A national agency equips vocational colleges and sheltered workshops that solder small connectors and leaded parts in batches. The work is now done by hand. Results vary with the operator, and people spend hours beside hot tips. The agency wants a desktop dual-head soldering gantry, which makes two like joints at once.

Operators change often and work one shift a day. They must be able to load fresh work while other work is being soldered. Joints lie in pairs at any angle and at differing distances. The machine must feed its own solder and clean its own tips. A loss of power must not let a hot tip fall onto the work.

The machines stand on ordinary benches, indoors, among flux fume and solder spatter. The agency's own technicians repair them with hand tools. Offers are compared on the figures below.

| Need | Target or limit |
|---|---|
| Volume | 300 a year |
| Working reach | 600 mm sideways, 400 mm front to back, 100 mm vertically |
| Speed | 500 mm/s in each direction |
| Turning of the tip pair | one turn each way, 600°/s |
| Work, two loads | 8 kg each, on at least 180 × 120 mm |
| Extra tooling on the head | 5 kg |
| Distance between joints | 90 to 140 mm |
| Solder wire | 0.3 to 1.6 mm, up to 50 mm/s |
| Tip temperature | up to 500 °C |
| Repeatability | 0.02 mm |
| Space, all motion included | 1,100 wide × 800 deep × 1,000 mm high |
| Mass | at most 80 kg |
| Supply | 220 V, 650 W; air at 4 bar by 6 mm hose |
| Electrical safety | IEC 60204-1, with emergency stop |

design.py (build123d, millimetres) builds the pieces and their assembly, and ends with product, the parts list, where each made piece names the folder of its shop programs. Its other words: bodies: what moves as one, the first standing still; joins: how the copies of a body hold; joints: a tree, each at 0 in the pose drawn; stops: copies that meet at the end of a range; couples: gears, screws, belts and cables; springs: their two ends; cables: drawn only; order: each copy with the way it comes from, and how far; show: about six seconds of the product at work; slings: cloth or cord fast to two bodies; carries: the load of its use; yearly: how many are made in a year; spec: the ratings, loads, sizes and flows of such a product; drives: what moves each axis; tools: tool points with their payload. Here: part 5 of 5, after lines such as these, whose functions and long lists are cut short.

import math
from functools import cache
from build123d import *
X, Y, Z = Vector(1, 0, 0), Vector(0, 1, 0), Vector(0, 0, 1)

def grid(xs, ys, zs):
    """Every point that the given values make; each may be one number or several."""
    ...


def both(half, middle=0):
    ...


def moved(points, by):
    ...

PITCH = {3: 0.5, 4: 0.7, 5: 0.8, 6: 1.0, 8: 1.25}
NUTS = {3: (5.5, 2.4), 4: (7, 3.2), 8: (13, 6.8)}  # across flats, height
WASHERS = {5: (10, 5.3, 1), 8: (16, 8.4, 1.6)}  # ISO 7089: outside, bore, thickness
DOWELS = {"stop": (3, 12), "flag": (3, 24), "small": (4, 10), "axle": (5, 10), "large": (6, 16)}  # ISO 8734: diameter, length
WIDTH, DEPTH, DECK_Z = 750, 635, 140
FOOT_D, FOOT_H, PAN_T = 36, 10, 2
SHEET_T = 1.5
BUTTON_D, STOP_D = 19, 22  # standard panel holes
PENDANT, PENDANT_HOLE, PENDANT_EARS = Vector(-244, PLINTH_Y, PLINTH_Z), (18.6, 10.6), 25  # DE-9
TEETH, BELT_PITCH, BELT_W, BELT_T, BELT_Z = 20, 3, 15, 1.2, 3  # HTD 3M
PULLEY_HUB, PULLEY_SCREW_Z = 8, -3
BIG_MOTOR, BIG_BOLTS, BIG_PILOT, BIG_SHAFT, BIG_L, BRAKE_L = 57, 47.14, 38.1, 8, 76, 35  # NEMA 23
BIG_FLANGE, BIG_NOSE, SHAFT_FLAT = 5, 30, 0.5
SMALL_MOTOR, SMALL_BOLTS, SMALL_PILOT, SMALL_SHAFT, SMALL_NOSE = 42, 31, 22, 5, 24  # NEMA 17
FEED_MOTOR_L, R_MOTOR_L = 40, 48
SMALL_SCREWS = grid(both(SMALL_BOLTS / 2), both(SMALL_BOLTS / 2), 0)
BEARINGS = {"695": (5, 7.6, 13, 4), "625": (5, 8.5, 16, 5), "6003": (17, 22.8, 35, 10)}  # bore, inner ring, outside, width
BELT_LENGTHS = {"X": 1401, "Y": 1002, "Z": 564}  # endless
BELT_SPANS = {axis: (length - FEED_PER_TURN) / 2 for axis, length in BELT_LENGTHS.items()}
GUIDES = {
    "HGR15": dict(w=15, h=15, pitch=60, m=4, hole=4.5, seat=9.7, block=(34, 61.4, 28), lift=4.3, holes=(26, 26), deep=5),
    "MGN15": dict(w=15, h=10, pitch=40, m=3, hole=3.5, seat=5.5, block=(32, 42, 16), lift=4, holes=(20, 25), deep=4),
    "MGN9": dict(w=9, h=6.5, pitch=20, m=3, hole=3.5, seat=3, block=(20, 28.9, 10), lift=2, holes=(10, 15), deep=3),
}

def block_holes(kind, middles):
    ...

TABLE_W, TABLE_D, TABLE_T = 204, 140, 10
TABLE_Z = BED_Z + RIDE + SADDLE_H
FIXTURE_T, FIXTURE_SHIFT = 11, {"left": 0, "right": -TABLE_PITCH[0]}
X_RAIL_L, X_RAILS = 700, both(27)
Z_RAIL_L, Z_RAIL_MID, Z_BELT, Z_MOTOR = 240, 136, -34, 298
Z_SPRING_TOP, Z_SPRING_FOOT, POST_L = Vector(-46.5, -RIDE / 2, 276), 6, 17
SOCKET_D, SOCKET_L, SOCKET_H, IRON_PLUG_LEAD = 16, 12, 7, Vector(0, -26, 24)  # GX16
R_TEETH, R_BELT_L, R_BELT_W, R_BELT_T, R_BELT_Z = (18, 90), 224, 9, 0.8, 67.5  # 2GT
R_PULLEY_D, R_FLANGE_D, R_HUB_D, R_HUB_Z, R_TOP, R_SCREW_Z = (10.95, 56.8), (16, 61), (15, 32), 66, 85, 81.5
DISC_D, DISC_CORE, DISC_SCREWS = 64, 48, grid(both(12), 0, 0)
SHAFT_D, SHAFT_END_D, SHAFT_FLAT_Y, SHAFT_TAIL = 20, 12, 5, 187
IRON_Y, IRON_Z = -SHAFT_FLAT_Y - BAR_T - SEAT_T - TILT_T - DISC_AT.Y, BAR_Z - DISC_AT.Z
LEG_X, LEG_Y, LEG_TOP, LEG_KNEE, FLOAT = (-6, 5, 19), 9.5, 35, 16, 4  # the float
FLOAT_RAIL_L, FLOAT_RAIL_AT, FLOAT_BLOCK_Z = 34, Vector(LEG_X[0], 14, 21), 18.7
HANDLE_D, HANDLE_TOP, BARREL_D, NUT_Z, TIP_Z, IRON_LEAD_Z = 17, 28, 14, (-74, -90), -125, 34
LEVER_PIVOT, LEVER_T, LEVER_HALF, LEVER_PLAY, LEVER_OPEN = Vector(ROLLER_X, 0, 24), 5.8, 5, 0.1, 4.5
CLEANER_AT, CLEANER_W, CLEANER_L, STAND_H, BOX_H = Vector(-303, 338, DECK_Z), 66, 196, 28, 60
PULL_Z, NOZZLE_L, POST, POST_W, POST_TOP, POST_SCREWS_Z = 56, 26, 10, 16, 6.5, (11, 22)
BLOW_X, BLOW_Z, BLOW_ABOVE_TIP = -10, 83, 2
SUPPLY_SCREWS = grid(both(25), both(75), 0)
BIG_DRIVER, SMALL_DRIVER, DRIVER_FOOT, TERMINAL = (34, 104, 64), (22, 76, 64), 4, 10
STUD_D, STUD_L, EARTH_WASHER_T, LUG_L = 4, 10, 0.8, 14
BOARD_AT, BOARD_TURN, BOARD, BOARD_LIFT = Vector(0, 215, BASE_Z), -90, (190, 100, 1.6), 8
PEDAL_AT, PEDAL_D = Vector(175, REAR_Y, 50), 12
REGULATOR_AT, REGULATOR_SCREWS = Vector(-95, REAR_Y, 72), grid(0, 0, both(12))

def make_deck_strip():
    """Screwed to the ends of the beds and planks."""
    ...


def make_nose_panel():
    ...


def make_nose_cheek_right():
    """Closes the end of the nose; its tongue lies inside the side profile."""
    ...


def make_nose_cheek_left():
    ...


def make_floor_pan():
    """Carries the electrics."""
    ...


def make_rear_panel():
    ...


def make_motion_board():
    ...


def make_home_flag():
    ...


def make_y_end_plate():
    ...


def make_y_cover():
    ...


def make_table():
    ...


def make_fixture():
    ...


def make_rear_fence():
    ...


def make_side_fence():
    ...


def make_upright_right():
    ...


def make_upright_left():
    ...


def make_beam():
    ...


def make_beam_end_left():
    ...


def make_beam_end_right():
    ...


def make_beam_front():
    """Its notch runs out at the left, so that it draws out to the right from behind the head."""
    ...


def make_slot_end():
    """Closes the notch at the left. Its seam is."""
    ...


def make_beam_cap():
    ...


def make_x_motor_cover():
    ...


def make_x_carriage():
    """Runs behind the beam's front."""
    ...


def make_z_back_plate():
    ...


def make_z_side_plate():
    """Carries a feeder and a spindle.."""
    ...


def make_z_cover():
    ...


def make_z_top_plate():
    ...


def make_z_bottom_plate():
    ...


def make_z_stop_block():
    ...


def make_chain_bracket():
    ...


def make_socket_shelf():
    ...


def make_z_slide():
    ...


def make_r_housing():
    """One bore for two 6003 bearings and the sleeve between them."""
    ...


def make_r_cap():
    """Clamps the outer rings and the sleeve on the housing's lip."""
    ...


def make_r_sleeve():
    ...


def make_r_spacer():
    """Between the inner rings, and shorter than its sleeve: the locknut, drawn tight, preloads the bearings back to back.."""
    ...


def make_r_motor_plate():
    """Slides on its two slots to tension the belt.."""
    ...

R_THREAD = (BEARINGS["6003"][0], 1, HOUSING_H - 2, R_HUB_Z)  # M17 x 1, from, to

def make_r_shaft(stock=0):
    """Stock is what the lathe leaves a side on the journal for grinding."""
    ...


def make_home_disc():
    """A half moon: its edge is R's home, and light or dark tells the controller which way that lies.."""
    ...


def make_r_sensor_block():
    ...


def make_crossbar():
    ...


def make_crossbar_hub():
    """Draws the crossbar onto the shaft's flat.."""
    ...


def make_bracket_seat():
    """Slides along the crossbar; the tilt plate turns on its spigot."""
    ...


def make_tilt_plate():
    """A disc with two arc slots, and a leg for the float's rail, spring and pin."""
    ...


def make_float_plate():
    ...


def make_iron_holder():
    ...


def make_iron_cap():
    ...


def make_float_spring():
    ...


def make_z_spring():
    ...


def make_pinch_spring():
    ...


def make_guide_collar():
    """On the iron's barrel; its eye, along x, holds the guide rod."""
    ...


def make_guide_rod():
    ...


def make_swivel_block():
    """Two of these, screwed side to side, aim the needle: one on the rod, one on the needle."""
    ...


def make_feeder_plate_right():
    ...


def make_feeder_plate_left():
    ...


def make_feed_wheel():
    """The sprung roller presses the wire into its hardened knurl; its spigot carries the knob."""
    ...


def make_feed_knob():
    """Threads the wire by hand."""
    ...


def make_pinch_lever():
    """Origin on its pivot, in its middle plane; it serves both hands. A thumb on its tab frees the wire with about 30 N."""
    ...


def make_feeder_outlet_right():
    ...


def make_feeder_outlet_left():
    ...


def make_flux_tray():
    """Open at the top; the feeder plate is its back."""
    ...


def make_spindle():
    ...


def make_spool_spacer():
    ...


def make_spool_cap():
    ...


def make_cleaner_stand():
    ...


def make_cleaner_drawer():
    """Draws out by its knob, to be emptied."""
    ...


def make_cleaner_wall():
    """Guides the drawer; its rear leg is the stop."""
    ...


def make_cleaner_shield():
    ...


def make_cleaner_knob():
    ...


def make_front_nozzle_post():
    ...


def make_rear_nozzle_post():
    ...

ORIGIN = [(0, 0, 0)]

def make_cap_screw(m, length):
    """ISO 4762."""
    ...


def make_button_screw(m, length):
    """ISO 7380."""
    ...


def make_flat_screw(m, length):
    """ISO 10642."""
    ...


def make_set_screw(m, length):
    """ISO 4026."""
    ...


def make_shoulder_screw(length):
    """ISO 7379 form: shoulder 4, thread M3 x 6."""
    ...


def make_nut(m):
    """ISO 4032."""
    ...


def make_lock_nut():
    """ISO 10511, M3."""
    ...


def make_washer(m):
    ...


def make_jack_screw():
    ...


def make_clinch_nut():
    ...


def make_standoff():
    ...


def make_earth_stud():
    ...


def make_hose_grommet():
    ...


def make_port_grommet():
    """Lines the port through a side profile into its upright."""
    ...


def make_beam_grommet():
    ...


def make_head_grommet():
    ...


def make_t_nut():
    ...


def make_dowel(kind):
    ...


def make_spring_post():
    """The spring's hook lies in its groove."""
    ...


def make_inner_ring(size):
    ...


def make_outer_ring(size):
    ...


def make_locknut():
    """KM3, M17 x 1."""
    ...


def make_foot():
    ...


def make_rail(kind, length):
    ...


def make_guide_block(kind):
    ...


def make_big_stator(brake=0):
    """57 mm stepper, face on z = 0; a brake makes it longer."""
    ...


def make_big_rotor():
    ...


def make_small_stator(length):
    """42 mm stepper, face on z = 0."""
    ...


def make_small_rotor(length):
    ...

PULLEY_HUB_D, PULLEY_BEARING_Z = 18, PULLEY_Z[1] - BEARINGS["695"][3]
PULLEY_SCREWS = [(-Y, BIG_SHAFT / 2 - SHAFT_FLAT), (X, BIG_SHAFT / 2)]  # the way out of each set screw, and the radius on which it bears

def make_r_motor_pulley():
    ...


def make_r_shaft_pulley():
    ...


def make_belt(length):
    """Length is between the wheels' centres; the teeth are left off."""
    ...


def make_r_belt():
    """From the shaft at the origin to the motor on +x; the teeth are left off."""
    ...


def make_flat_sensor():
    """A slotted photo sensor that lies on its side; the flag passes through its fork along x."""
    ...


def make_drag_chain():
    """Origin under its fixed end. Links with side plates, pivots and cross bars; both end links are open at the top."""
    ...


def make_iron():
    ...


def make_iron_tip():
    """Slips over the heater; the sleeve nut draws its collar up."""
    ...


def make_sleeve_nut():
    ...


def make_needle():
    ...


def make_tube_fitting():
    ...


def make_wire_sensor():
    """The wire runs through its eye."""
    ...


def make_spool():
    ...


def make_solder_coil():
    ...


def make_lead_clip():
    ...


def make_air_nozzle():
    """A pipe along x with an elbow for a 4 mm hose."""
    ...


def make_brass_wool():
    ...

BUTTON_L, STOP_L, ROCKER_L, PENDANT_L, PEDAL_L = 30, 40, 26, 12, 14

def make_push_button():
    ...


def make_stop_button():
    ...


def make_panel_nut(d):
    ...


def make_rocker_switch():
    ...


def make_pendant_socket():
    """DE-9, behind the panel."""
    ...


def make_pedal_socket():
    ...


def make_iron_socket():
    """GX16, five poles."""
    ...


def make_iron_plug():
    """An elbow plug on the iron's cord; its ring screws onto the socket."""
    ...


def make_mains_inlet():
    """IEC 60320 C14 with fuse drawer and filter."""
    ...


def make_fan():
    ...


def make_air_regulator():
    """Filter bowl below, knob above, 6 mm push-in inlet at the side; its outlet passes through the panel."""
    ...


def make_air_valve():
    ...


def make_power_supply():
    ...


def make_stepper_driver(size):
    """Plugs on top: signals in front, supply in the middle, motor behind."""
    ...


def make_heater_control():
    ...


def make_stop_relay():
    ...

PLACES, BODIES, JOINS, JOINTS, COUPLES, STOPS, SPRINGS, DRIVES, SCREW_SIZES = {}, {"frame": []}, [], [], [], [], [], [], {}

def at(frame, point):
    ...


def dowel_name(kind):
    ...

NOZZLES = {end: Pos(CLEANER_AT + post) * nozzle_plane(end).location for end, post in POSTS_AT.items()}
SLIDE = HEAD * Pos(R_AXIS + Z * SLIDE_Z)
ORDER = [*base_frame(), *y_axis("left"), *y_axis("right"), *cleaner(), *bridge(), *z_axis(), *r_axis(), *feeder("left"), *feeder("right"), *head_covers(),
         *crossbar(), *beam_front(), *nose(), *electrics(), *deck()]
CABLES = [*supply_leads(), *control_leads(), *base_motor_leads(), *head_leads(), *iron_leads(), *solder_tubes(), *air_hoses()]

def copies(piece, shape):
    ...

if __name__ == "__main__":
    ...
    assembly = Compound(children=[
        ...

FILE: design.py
        *copies("Home flag", make_home_flag()),  # Home flag
        *copies("Y cover", make_y_cover()),  # Y cover
        *copies("Y end plate", make_y_end_plate()),  # Y end plate
        *copies("Table", make_table()),  # Table
        *copies("Fixture", make_fixture()),  # Fixture
        *copies("Rear fence", make_rear_fence()),  # Rear fence
        *copies("Side fence", make_side_fence()),  # Side fence
        *copies("Cleaner wall", make_cleaner_wall()),  # Cleaner wall
        *copies("Cleaner drawer", make_cleaner_drawer()),  # Cleaner drawer
        *copies("Brass wool", make_brass_wool()),  # Brass wool
        *copies("Front nozzle post", make_front_nozzle_post()),  # Front nozzle post
        *copies("Air nozzle", make_air_nozzle()),  # Air nozzle
        *copies("Rear nozzle post", make_rear_nozzle_post()),  # Rear nozzle post
        *copies("T-nut", make_t_nut()),  # T-nut
        *copies("Cleaner stand", make_cleaner_stand()),  # Cleaner stand
        *copies("Cleaner shield", make_cleaner_shield()),  # Cleaner shield
        *copies("Cleaner knob", make_cleaner_knob()),  # Cleaner knob
        *copies("Upright left", make_upright_left()),  # Upright left
        *copies("Washer M8", make_washer(8)),  # Washer M8
        *copies("Nut M8", make_nut(8)),  # Nut M8
        *copies("Port grommet", make_port_grommet()),  # Port grommet
        *copies("Upright right", make_upright_right()),  # Upright right
        *copies("Beam", make_beam()),  # Beam
        *copies("Beam grommet", make_beam_grommet()),  # Beam grommet
        *copies("X rail", make_rail("MGN15", X_RAIL_L)),  # X rail
        *copies("Block MGN15", make_guide_block("MGN15")),  # Block MGN15
        *copies("X belt", make_belt(BELT_SPANS["X"])),  # X belt
        *copies("X carriage", make_x_carriage()),  # X carriage
        *copies("Flat home sensor", make_flat_sensor()),  # Flat home sensor
        *copies("Beam end left", make_beam_end_left()),  # Beam end left
        *copies("Beam end right", make_beam_end_right()),  # Beam end right
        *copies("Slot end", make_slot_end()),  # Slot end
        *copies("X motor cover", make_x_motor_cover()),  # X motor cover
        *copies("Beam cap", make_beam_cap()),  # Beam cap
        *copies("Z rail", make_rail("HGR15", Z_RAIL_L)),  # Z rail
        *copies("Z back plate", make_z_back_plate()),  # Z back plate
        *copies("Head grommet", make_head_grommet()),  # Head grommet
        *copies("Chain bracket", make_chain_bracket()),  # Chain bracket
        *copies("Z stop block", make_z_stop_block()),  # Z stop block
        *copies("Drag chain", make_drag_chain()),  # Drag chain
        *copies("Brake motor 57", make_big_stator(BRAKE_L)),  # Brake motor 57
        *copies("Brake motor 57 rotor", make_big_rotor()),  # Brake motor 57 rotor
        *copies("Z belt", make_belt(BELT_SPANS["Z"])),  # Z belt
        *copies("Z slide", make_z_slide()),  # Z slide
        *copies("Z spring", make_z_spring()),  # Z spring
        *copies("Spring post", make_spring_post()),  # Spring post
        *copies("Socket shelf", make_socket_shelf()),  # Socket shelf
        *copies("Iron socket", make_iron_socket()),  # Iron socket
        *copies("Socket nut", make_panel_nut(SOCKET_D)),  # Socket nut
        *copies("Iron plug", make_iron_plug()),  # Iron plug
        *copies("R sensor block", make_r_sensor_block()),  # R sensor block
        *copies("R housing", make_r_housing()),  # R housing
        *copies("R shaft", make_r_shaft()),  # R shaft
        *copies("Bearing 6003 inner", make_inner_ring("6003")),  # Bearing 6003 inner
        *copies("Bearing 6003 outer", make_outer_ring("6003")),  # Bearing 6003 outer
        *copies("Long motor 42", make_small_stator(R_MOTOR_L)),  # Long motor 42
        *copies("Long motor 42 rotor", make_small_rotor(R_MOTOR_L)),  # Long motor 42 rotor
        *copies("Motor 42", make_small_stator(FEED_MOTOR_L)),  # Motor 42
        *copies("Motor 42 rotor", make_small_rotor(FEED_MOTOR_L)),  # Motor 42 rotor
        *copies("R motor pulley", make_r_motor_pulley()),  # R motor pulley
        *copies("R shaft pulley", make_r_shaft_pulley()),  # R shaft pulley
        *copies("R belt", make_r_belt()),  # R belt
        *copies("R sleeve", make_r_sleeve()),  # R sleeve
        *copies("R cap", make_r_cap()),  # R cap
        *copies("R spacer", make_r_spacer()),  # R spacer
        *copies("Locknut", make_locknut()),  # Locknut
        *copies("R motor plate", make_r_motor_plate()),  # R motor plate
        *copies("Home disc", make_home_disc()),  # Home disc
        *copies("Feeder plate left", make_feeder_plate_left()),  # Feeder plate left
        *copies("Feed wheel", make_feed_wheel()),  # Feed wheel
        *copies("Pinch lever", make_pinch_lever()),  # Pinch lever
        *copies("Bearing 625 inner", make_inner_ring("625")),  # Bearing 625 inner
        *copies("Bearing 625 outer", make_outer_ring("625")),  # Bearing 625 outer
        *copies("Dowel 3x12", make_dowel("stop")),  # Dowel 3x12
        *copies("Dowel 3x24", make_dowel("flag")),  # Dowel 3x24
        *copies("Dowel 4x10", make_dowel("small")),  # Dowel 4x10
        *copies("Dowel 5x10", make_dowel("axle")),  # Dowel 5x10
        *copies("Dowel 6x16", make_dowel("large")),  # Dowel 6x16
        *copies("Pinch spring", make_pinch_spring()),  # Pinch spring
        *copies("Feed knob", make_feed_knob()),  # Feed knob
        *copies("Wire sensor", make_wire_sensor()),  # Wire sensor
        *copies("Lever pivot", make_shoulder_screw(LEVER_T + 2 * LEVER_PLAY)),  # Lever pivot
        *copies("Feeder outlet left", make_feeder_outlet_left()),  # Feeder outlet left
        *copies("Tube fitting", make_tube_fitting()),  # Tube fitting
        *copies("Flux tray", make_flux_tray()),  # Flux tray
        *copies("Z side plate", make_z_side_plate()),  # Z side plate
        *copies("Spindle", make_spindle()),  # Spindle
        *copies("Feeder plate right", make_feeder_plate_right()),  # Feeder plate right
        *copies("Feeder outlet right", make_feeder_outlet_right()),  # Feeder outlet right
        *copies("Z bottom plate", make_z_bottom_plate()),  # Z bottom plate
        *copies("Z top plate", make_z_top_plate()),  # Z top plate
        *copies("Lead clip", make_lead_clip()),  # Lead clip
        *copies("Z cover", make_z_cover()),  # Z cover
        *copies("Spool spacer", make_spool_spacer()),  # Spool spacer
        *copies("Spool", make_spool()),  # Spool
        *copies("Solder coil", make_solder_coil()),  # Solder coil
        *copies("Spool cap", make_spool_cap()),  # Spool cap
        *copies("Crossbar", make_crossbar()),  # Crossbar
        *copies("Crossbar hub", make_crossbar_hub()),  # Crossbar hub
        *copies("Tilt plate", make_tilt_plate()),  # Tilt plate
        *copies("Iron holder", make_iron_holder()),  # Iron holder
        *copies("Iron cap", make_iron_cap()),  # Iron cap
        *copies("Iron", make_iron()),  # Iron
        *copies("Float spring", make_float_spring()),  # Float spring
        *copies("Float pin", make_shoulder_screw(LEG_TOP)),  # Float pin
        *copies("Float rail", make_rail("MGN9", FLOAT_RAIL_L)),  # Float rail
        *copies("Block MGN9", make_guide_block("MGN9")),  # Block MGN9
        *copies("Float plate", make_float_plate()),  # Float plate
        *copies("Bracket seat", make_bracket_seat()),  # Bracket seat
        *copies("Guide collar", make_guide_collar()),  # Guide collar
        *copies("Iron tip", make_iron_tip()),  # Iron tip
        *copies("Sleeve nut", make_sleeve_nut()),  # Sleeve nut
        *copies("Guide rod", make_guide_rod()),  # Guide rod
        *copies("Swivel block", make_swivel_block()),  # Swivel block
        *copies("Lock nut", make_lock_nut()),  # Lock nut
        *copies("Needle", make_needle()),  # Needle
        *copies("Beam front", make_beam_front()),  # Beam front
        *copies("Nose cheek left", make_nose_cheek_left()),  # Nose cheek left
        *copies("Nose cheek right", make_nose_cheek_right()),  # Nose cheek right
        *copies("Nose panel", make_nose_panel()),  # Nose panel
        *copies("Rocker switch", make_rocker_switch()),  # Rocker switch
        *copies("Push button", make_push_button()),  # Push button
        *copies("Button nut", make_panel_nut(BUTTON_D)),  # Button nut
        *copies("Stop button", make_stop_button()),  # Stop button
        *copies("Stop nut", make_panel_nut(STOP_D)),  # Stop nut
        *copies("Pendant socket", make_pendant_socket()),  # Pendant socket
        *copies("Jack screw", make_jack_screw()),  # Jack screw
        *copies("Earth stud", make_earth_stud()),  # Earth stud
        *copies("Nut M4", make_nut(4)),  # Nut M4
        *copies("Floor pan", make_floor_pan()),  # Floor pan
        *copies("Clinch nut", make_clinch_nut()),  # Clinch nut
        *copies("Standoff", make_standoff()),  # Standoff
        *copies("Heater control", make_heater_control()),  # Heater control
        *copies("Stop relay", make_stop_relay()),  # Stop relay

        *copies("Air valve", make_air_valve()),  # Air valve
        *copies("Power supply", make_power_supply()),  # Power supply
        *copies("Large driver", make_stepper_driver(BIG_DRIVER)),  # Large driver
        *copies("Small driver", make_stepper_driver(SMALL_DRIVER)),  # Small driver
        *copies("Motion board", make_motion_board()),  # Motion board
        *copies("Rear panel", make_rear_panel()),  # Rear panel
        *copies("Deck strip", make_deck_strip()),  # Deck strip
        *copies("Hose grommet", make_hose_grommet()),  # Hose grommet
        *copies("Fan", make_fan()),  # Fan
        *copies("Mains inlet", make_mains_inlet()),  # Mains inlet
        *copies("Nut M3", make_nut(3)),  # Nut M3
        *copies("Pedal socket", make_pedal_socket()),  # Pedal socket
        *copies("Pedal nut", make_panel_nut(PEDAL_D)),  # Pedal nut
        *copies("Air regulator", make_air_regulator()),  # Air regulator
        *copies("Foot", make_foot()),  # Foot
        *copies("Button screw M3x5", make_button_screw(3, 5)),  # Button screw M3x5
        *copies("Button screw M3x6", make_button_screw(3, 6)),  # Button screw M3x6
        *copies("Button screw M3x8", make_button_screw(3, 8)),  # Button screw M3x8
        *copies("Button screw M3x10", make_button_screw(3, 10)),  # Button screw M3x10
        *copies("Button screw M3x12", make_button_screw(3, 12)),  # Button screw M3x12
        *copies("Button screw M3x16", make_button_screw(3, 16)),  # Button screw M3x16
        *copies("Button screw M4x6", make_button_screw(4, 6)),  # Button screw M4x6
        *copies("Button screw M4x8", make_button_screw(4, 8)),  # Button screw M4x8
        *copies("Button screw M4x10", make_button_screw(4, 10)),  # Button screw M4x10
        *copies("Button screw M4x12", make_button_screw(4, 12)),  # Button screw M4x12
        *copies("Button screw M4x16", make_button_screw(4, 16)),  # Button screw M4x16
        *copies("Button screw M4x30", make_button_screw(4, 30)),  # Button screw M4x30
        *copies("Button screw M5x16", make_button_screw(5, 16)),  # Button screw M5x16
        *copies("Cap screw M3x6", make_cap_screw(3, 6)),  # Cap screw M3x6
        *copies("Cap screw M3x8", make_cap_screw(3, 8)),  # Cap screw M3x8
        *copies("Cap screw M3x10", make_cap_screw(3, 10)),  # Cap screw M3x10
        *copies("Cap screw M3x12", make_cap_screw(3, 12)),  # Cap screw M3x12
        *copies("Cap screw M3x16", make_cap_screw(3, 16)),  # Cap screw M3x16
        *copies("Cap screw M3x20", make_cap_screw(3, 20)),  # Cap screw M3x20
        *copies("Cap screw M3x22", make_cap_screw(3, 22)),  # Cap screw M3x22
        *copies("Cap screw M3x30", make_cap_screw(3, 30)),  # Cap screw M3x30
        *copies("Cap screw M4x8", make_cap_screw(4, 8)),  # Cap screw M4x8
        *copies("Cap screw M4x12", make_cap_screw(4, 12)),  # Cap screw M4x12
        *copies("Cap screw M4x16", make_cap_screw(4, 16)),  # Cap screw M4x16
        *copies("Cap screw M4x25", make_cap_screw(4, 25)),  # Cap screw M4x25
        *copies("Cap screw M4x30", make_cap_screw(4, 30)),  # Cap screw M4x30
        *copies("Cap screw M4x40", make_cap_screw(4, 40)),  # Cap screw M4x40
        *copies("Cap screw M5x8", make_cap_screw(5, 8)),  # Cap screw M5x8
        *copies("Cap screw M5x12", make_cap_screw(5, 12)),  # Cap screw M5x12
        *copies("Cap screw M5x25", make_cap_screw(5, 25)),  # Cap screw M5x25
        *copies("Cap screw M5x30", make_cap_screw(5, 30)),  # Cap screw M5x30
        *copies("Cap screw M6x16", make_cap_screw(6, 16)),  # Cap screw M6x16
        *copies("Cap screw M8x40", make_cap_screw(8, 40)),  # Cap screw M8x40
        *copies("Cap screw M8x100", make_cap_screw(8, 100)),  # Cap screw M8x100
        *copies("Flat screw M3x8", make_flat_screw(3, 8)),  # Flat screw M3x8
        *copies("Flat screw M3x12", make_flat_screw(3, 12)),  # Flat screw M3x12
        *copies("Flat screw M4x25", make_flat_screw(4, 25)),  # Flat screw M4x25
        *copies("Flat screw M5x16", make_flat_screw(5, 16)),  # Flat screw M5x16
        *copies("Flat screw M5x20", make_flat_screw(5, 20)),  # Flat screw M5x20
        *copies("Flat screw M6x20", make_flat_screw(6, 20)),  # Flat screw M6x20
        *copies("Set screw M3x4", make_set_screw(3, 4)),  # Set screw M3x4
        *copies("Set screw M3x6", make_set_screw(3, 6)),  # Set screw M3x6
        *copies("Set screw M4x5", make_set_screw(4, 5)),  # Set screw M4x5
        *copies("Set screw M4x6", make_set_screw(4, 6)),  # Set screw M4x6
    ])


def made(material, finish, *pieces):
    return {piece: {"folder": piece.lower().replace(" ", "_"), "material": material, "finish": finish} for piece in pieces}


def bought(name, finish, material, grams, threads=(), **more):
    return {"bought": name, "finish": finish, "material": material, "grams": grams, **({"threads": list(threads)} if threads else {}), **more}


def threads(m, points, way, depth, male=False, pitch=None):
    return [{"male": male, "d": m, "pitch": pitch or PITCH[m], "from": Vector(p), "to": Vector(p) + way * depth} for p in points]


def block_threads(kind):
    size = GUIDES[kind]
    return threads(size["m"], block_holes(kind, [Z * size["block"][2]]), -Z, size["deep"])


def set_thread(m, z, bore, hub, way=-Y):
    return threads(m, [way * hub / 2 + Z * z], -way, (hub - bore) / 2)


CLEAR, GOLD, STEEL, STAINLESS = "#d0d2d4 anodised aluminium", "#c9a428 anodised aluminium", "steel C45", "stainless steel 304"
MOTOR_57 = f"stepper motor NEMA 23, 57 x 76, 2 N m, 4 A, shaft {BIG_SHAFT} x {BIG_NOSE}"
BRAKE_57 = f"{MOTOR_57}, with power-off brake 2 N m, 24 V 4 W"
MOTOR_42 = f"stepper motor NEMA 17, 42 x {FEED_MOTOR_L}, 0.45 N m, 1.5 A, shaft {SMALL_SHAFT} x {SMALL_NOSE}"
LONG_MOTOR_42 = f"stepper motor NEMA 17, 42 x {R_MOTOR_L}, 0.59 N m, 2 A, shaft {SMALL_SHAFT} x {SMALL_NOSE}"
SOLDER = "solder wire 1.0 mm on its spool"

PIECES = {
    **made("aluminium 6063-T6", CLEAR, "Side profile left", "Side profile right", "Middle plank", "Outer plank", "Y bed", "Y cover", "Upright left",
           "Upright right", "Beam", "Beam front"),
    **made("aluminium 6061-T6", CLEAR, "Cross member", "Nose cheek left", "Nose cheek right", "Motor plate", "Belt clamp", "Y end block", "Y saddle", "Table",
           "Beam end left",
           "Beam end right", "X carriage", "Z back plate", "Z side plate", "Z top plate", "Z bottom plate", "Z stop block", "Chain bracket", "Z slide",
           "R housing", "R sleeve", "R motor plate",
           "R sensor block", "Crossbar hub", "Feeder plate left", "Feeder plate right", "Feeder outlet left", "Feeder outlet right", "Spool spacer",
           "Spool cap", "Cleaner stand", "Front nozzle post", "Rear nozzle post", "Pulley bridge"),
    **made("aluminium 6061-T6", GOLD, "Beam cap", "Bracket seat", "Tilt plate", "Float plate", "Iron holder", "Iron cap"),
    **made("aluminium 5052-H32", "#b4b7bb anodised aluminium", "Y end plate"),
    **made("aluminium 5052-H32", CLEAR, "Slot end"),
    **made("aluminium 5052-H32", "#8e9092 anodised aluminium", "Z cover"),
    **made("steel DC01", "#cfd1d2 paint", "Nose panel", "Rear panel", "X motor cover", "Deck strip", "Socket shelf"),
    **made("galvanised steel DX51D", "zinc steel", "Floor pan"),
    **made("steel DC01", "blackened steel", "Home flag", "Home disc"),
    **made("steel C45", "chrome", "R shaft"),
    **made("hardened shaft steel", "chrome", "Guide rod"),
    **made("steel C45", "#606266 nickel steel", "Crossbar"),
    **made("steel C45", "blackened steel", "Feed wheel", "R spacer"),
    **made("stainless steel 303", "stainless steel", "Short spacer", "Long spacer", "Guide collar", "Swivel block", "Pinch lever", "Spindle"),
    **made(STAINLESS, "stainless steel", "Belt jaw", "Cleaner drawer", "Cleaner wall", "Cleaner shield", "Float spring", "Pinch spring", "R cap"),
    **made("spring steel", "steel", "Z spring"),
    **made(STAINLESS, "#6a6562 stainless steel", "Flux tray"),
    **made("phenolic laminate", "#25272c plastic", "Fixture", "Rear fence", "Side fence"),
    **made("acetal (POM)", "#ece8da plastic", "Feed knob"),
    **made("brass C360", "brass", "Cleaner knob"),
    **made("FR4", "green", "Motion board"),
    **{piece: {"bought": size, "finish": "blackened steel" if piece.startswith(("Cap", "Set")) else "stainless steel"} for piece, size in SCREW_SIZES.items()},
    **{f"Nut M{m}": {"bought": f"ISO4032 M{m}"} for m in NUTS},
    **{f"Bearing {size} {ring}": {"bought": f"BEARING {size}"} for size in BEARINGS for ring in ("inner", "outer")},
    "Clinch nut": {"bought": "CLINCH M3"},
    "Standoff": {"bought": f"STANDOFF M3x{PAN_T + BOARD_LIFT}"},
    "Earth stud": {"bought": f"STUD M{STUD_D}x{STUD_L}"},
    "Lock nut": {"bought": "ISO10511 M3"},
    **{f"Washer M{m}": {"bought": f"ISO7089 M{m}"} for m in WASHERS},
    **{dowel_name(kind): bought(f"hardened dowel pin ISO 8734, {d} {'h6' if kind == 'axle' else 'm6'} x {length}", "steel", "bearing steel 100Cr6",
                                round(0.0062 * d * d * length, 1)) for kind, (d, length) in DOWELS.items()},
    "Spring post": bought(f"grooved spring post M4, 6 x {POST_L}", "blackened steel", STEEL, 4, threads(4, ORIGIN, -Z, 7, True)),
    "Jack screw": bought("D-sub jack screw M3 to 4-40", "chrome", "brass C360", 0.8, threads(3, ORIGIN, -Z, 5, True)),
    "Earth lock washer": bought("toothed lock washer DIN 6798 A4.3", "zinc steel", STEEL, 0.2),
    "Earth lug": bought("crimp ring lug M4, 2.5 mm2", "tin", "copper", 1.2),
    "Hose grommet": bought("rubber grommet 4 x 7", "black rubber", "rubber", 0.3),
    "Port grommet": bought("rubber cable grommet 21 x 20", "black rubber", "rubber", 1.5),
    "Beam grommet": bought("rubber cable grommet 32 x 23", "black rubber", "rubber", 1.5),
    "Head grommet": bought("rubber cable grommet 14 x 24", "black rubber", "rubber", 1.2),
    "T-nut": bought("slot nut 6, M4", "zinc steel", STEEL, 5, threads(4, ORIGIN, -Z, 4)),
    "Float pin": bought("shoulder screw 4 x 35, M3", "stainless steel", STAINLESS, 4, threads(3, [(0, 0, -LEG_TOP)], -Z, 6, True)),
    "Lever pivot": bought("shoulder screw 4 x 6, M3", "blackened steel", STEEL, 2, threads(3, [(0, 0, -LEVER_T - 2 * LEVER_PLAY)], -Z, 6, True)),
    "Locknut": bought("locknut KM3, M17 x 1", "blackened steel", STEEL, 13, threads(R_THREAD[0], ORIGIN, Z, 5, pitch=R_THREAD[1])),
    "Foot": bought("rubber foot 36 x 10 with M8 steel stud", "black rubber", "rubber", 20, threads(8, ORIGIN, Z, 12, True)),
    "Buffer": bought("polyurethane buffer 8 x 12, 90 Shore A, with M3 steel stud", "black rubber", "TPU", 2, threads(3, ORIGIN, -Z, 6, True)),
    "Y rail": bought("linear ball guide HGR15", "steel", "bearing steel 100Cr6", 780),
    "Z rail": bought("linear ball guide HGR15", "steel", "bearing steel 100Cr6", 350),
    "Block HGR15": bought("linear ball guide HGR15", "steel", "bearing steel 100Cr6", 180, block_threads("HGR15")),
    "X rail": bought("linear ball guide MGN15", "steel", "bearing steel 100Cr6", 740),
    "Block MGN15": bought("linear ball guide MGN15", "steel", "bearing steel 100Cr6", 60, block_threads("MGN15")),
    "Float rail": bought("linear ball guide MGN9", "steel", "bearing steel 100Cr6", 13),
    "Block MGN9": bought("linear ball guide MGN9", "steel", "bearing steel 100Cr6", 16, block_threads("MGN9")),
    "Motor 57": bought(MOTOR_57, "black paint", STEEL, 1065),
    "Motor 57 rotor": bought(MOTOR_57, "steel", STEEL, 35),
    "Brake motor 57": bought(BRAKE_57, "black paint", STEEL, 1465),
    "Brake motor 57 rotor": bought(BRAKE_57, "steel", STEEL, 35),
    "Motor 42": bought(MOTOR_42, "black paint", STEEL, 280, threads(3, SMALL_SCREWS, -Z, 5)),
    "Motor 42 rotor": bought(MOTOR_42, "steel", STEEL, 10),
    "Long motor 42": bought(LONG_MOTOR_42, "black paint", STEEL, 380, threads(3, SMALL_SCREWS, -Z, 5)),
    "Long motor 42 rotor": bought(LONG_MOTOR_42, "steel", STEEL, 10),
    "Drive pulley": bought("timing pulley HTD 3M, 20 teeth, stepped bore 8 and 13", "aluminium", "aluminium 6061-T6", 15,
                           [t for way, _ in PULLEY_SCREWS for t in set_thread(4, PULLEY_SCREW_Z, BIG_SHAFT, PULLEY_HUB_D, way)]),
    "R motor pulley": bought(f"timing pulley 2GT, {R_TEETH[0]} teeth, bore 5", "aluminium", "aluminium 6061-T6", 6,
                             set_thread(3, R_SCREW_Z, SMALL_SHAFT, R_HUB_D[0])),
    "R shaft pulley": bought(f"timing pulley 2GT, {R_TEETH[1]} teeth, bore 12", "aluminium", "aluminium 6061-T6", 92,
                             set_thread(4, R_SCREW_Z, SHAFT_END_D, R_HUB_D[1]) + threads(3, moved(DISC_SCREWS, Z * R_TOP), -Z, 6)),
    "Idler": bought("toothed idler HTD 3M, 20 teeth, for two 695 bearings", "aluminium", "aluminium 6061-T6", 8),
    **{f"{axis} belt": bought(f"timing belt HTD {length}-3M x {BELT_W}", "black rubber", "rubber CR", round(0.037 * length))
       for axis, length in BELT_LENGTHS.items()},
    "R belt": bought(f"timing belt {R_BELT_L}-2GT x {R_BELT_W}", "black rubber", "rubber CR", 3),
    "Home sensor": bought("slotted photo sensor 5 to 24 V, NPN, with plug", "black plastic", "PBT-GF30", 4),
    "Flat home sensor": bought("slotted photo sensor, flat type, 5 to 24 V, NPN, with plug", "black plastic", "PBT-GF30", 3),
    "Iron socket": bought("five-pin socket GX16, 7 A", "chrome", "zinc", 11,
                          threads(SOCKET_D, ORIGIN, -Z, SOCKET_L, True, 1) + threads(SOCKET_D, [Z * SOCKET_H], -Z, 5.5, True, 1)),
    "Socket nut": bought("panel nut M16 x 1", "chrome", "brass C360", 2, threads(SOCKET_D, ORIGIN, Z, 3, False, 1)),
    "Iron plug": bought("five-pin elbow plug GX16, 7 A", "chrome", "zinc", 24, threads(SOCKET_D, [Z * 2], Z, SOCKET_H - 2, False, 1)),
    "Drag chain": bought("drag chain 18 x 36, R48", "#1c1c1e plastic", "PA6", 260),
    "Iron": bought("soldering iron 150 W with thermocouple and earthed tip", "chrome", STAINLESS, 110, threads(BARREL_D, [(0, 0, NUT_Z[0])], -Z, 11, True, 1)),
    "Iron tip": bought("iron-plated copper soldering tip", "#4a4f5c steel", "copper", 10),
    "Sleeve nut": bought("tip sleeve nut M14 x 1", "stainless steel", STAINLESS, 18, threads(BARREL_D, [(0, 0, NUT_Z[0])], -Z, 13, False, 1)),
    "Needle": bought("solder feed needle 1.2 with tube socket", "stainless steel", STAINLESS, 10),
    "Tube fitting": bought("push-in tube fitting M5", "chrome", "brass C360", 6, threads(5, ORIGIN, -Z, 3.5, True)),
    "Wire sensor": bought("wire run-out sensor 5 to 24 V, NPN", "#9a9a98 plastic", "PBT-GF30", 9),
    "Spool": bought(SOLDER, "#3fae74 plastic", "PS", 45),
    "Solder coil": bought(SOLDER, "#b9b6a8 steel", "tin solder", 500),
    "Lead clip": bought("twin cable saddle 2 x 5", "black plastic", "PA6", 1),
    "Air nozzle": bought("blow nozzle 4 mm with push-in elbow", "chrome", "brass C360", 12),
    "Brass wool": bought("brass wool tip cleaning pad", "brass", "brass C260", 55),
    "Push button": bought("metal push button 19 mm, 24 V 2 A", "stainless steel", STAINLESS, 22, threads(BUTTON_D, ORIGIN, -Z, 14, True, 1)),
    "Button nut": bought("panel nut M19 x 1", "chrome", "brass C360", 3, threads(BUTTON_D, ORIGIN, Z, 3, False, 1)),
    "Stop button": bought("emergency stop mushroom switch 22 mm, 2 NC, 24 V 5 A", "#e0434c plastic", "PC", 35, threads(STOP_D, ORIGIN, -Z, 14, True, 1.5)),
    "Stop nut": bought("panel nut M22 x 1.5", "black plastic", "PA6", 1, threads(STOP_D, ORIGIN, Z, 3, False, 1.5)),
    "Rocker switch": bought("two-pole rocker switch 250 V 16 A", "#c0281e plastic", "PA6 V0", 14),
    "Pendant socket": bought("D-sub DE-9 socket", "#2f6fb5 plastic", "PBT-GF30", 7, threads(3, grid(both(PENDANT_EARS / 2), 0, -SHEET_T), -Z, 4)),
    "Pedal socket": bought("two-pin socket GX12", "chrome", "zinc", 8, threads(PEDAL_D, ORIGIN, -Z, PEDAL_L, True, 1)),
    "Pedal nut": bought("panel nut M12 x 1", "chrome", "brass C360", 2, threads(PEDAL_D, ORIGIN, Z, 3, False, 1)),
    "Mains inlet": bought("mains inlet C14 250 V 6 A with fuse T5A and filter", "black plastic", "PA6 V0", 70),
    "Fan": bought("fan 80 x 25, 24 V 2 W", "black plastic", "PBT-GF30", 75),
    "Air regulator": bought("miniature air filter regulator 0.7 MPa", "#3a3c40 paint", "zinc", 130, threads(4, [(0, p.Z, 0) for p in REGULATOR_SCREWS], Z, 8)),
    "Air valve": bought("solenoid air valve 2/2, 24 V 3 W, twin outlet", "aluminium", "aluminium 6061-T6", 100),
    "Power supply": bought("enclosed power supply 220 V to 24 V 350 W", "aluminium", "aluminium 5052-H32", 760, threads(4, SUPPLY_SCREWS, Z, 6)),
    "Large driver": bought("stepper driver 24 V 4.2 A with alarm output", "#26282b paint", "aluminium 6063-T6", 260),
    "Small driver": bought("stepper driver 24 V 2.2 A with alarm output", "#26282b paint", "aluminium 6063-T6", 130),
    "Heater control": bought("soldering iron temperature controller 220 V 150 W with transformer, thermal cut-out, earth terminal, enable input and RS-485",
                             "#55585c paint", "aluminium 6063-T6", 2300),
    "Stop relay": bought("power relay 30 A, coil 24 V 2 W", "#d9a441 plastic", "PC V0", 90),
}

TOUCH = TABLE_Z + TABLE_T + FIXTURE_T - SLIDE.position.Z - IRON_Z - TIP_Z  # Z at which the tips meet the fixture
PRESS, LIFT = {"Z": TOUCH - 2, "float left": 2, "float right": 2}, {"Z": 15, "float left": 0, "float right": 0}

product = {
    "name": "Desktop dual-head soldering gantry",
    "yearly": 300,
    "pieces": PIECES,
    "bodies": BODIES,
    "joins": JOINS,
    "joints": JOINTS,
    "stops": STOPS,
    "couples": COUPLES,
    "springs": SPRINGS,
    "slings": [["Drag chain-1", "frame", "X"]],
    "drives": DRIVES,
    "tools": [*[{"on": f"Fixture-{n + 1}", "at": at(place, Z * FIXTURE_T), "payload_kg": 8} for n, place in enumerate(PLACES["Fixture"])],
              {"on": "Crossbar-1", "at": at(SLIDE, (0, IRON_Y, IRON_Z + TIP_Z)), "payload_kg": 5}],
    "cables": CABLES,
    "order": ORDER,
    "carries": [{"on": [f"Fixture-{n}"], "newtons": 80} for n in (1, 2)],
    "show": [
        {"move": {"X": -113, "Y1": 81, "Y2": -150, "Z": 15}, "seconds": 1},
        {"move": PRESS, "seconds": 0.4},
        {"move": {"feed left": 120, "feed right": 120, "spool": -55, "Y1": 46}, "seconds": 0.7},
        {"move": LIFT, "seconds": 0.3},
        {"move": {"X": 138, "Y1": -150, "Y2": 81, "R": 35}, "seconds": 1},
        {"move": PRESS, "seconds": 0.4},
        {"move": {"feed left": 240, "feed right": 240, "spool": -110}, "seconds": 0.5},
        {"move": LIFT, "seconds": 0.3},
        {"move": {"X": CLEANER_AT.X + BLOW_X - IRON_Y - SLIDE.position.X, "R": -90}, "seconds": 1.1},
        {"move": {"Z": DECK_Z + BLOW_Z - BLOW_ABOVE_TIP - SLIDE.position.Z - IRON_Z - TIP_Z}, "seconds": 0.4},
        {"move": {"Z": 15}, "seconds": 0.4},
        {"move": {"X": 0, "Y1": 0, "Y2": 0, "Z": 0, "R": 0}, "seconds": 0.9},
    ],
    "spec": {"size": [WIDTH, None, None], "grams": 65000, "volts": 220, "watts": 650, "hot": {"Iron tip-1": 500, "Iron tip-2": 500},
             "flows": [{"of": "air", "bar": 4, "in": REGULATOR_AT + Vector(-25, SHEET_T + 13, 0), "out": at(NOZZLES["front"], X * (NOZZLE_L - 2)),
                        "bore": 1.5}]},
}
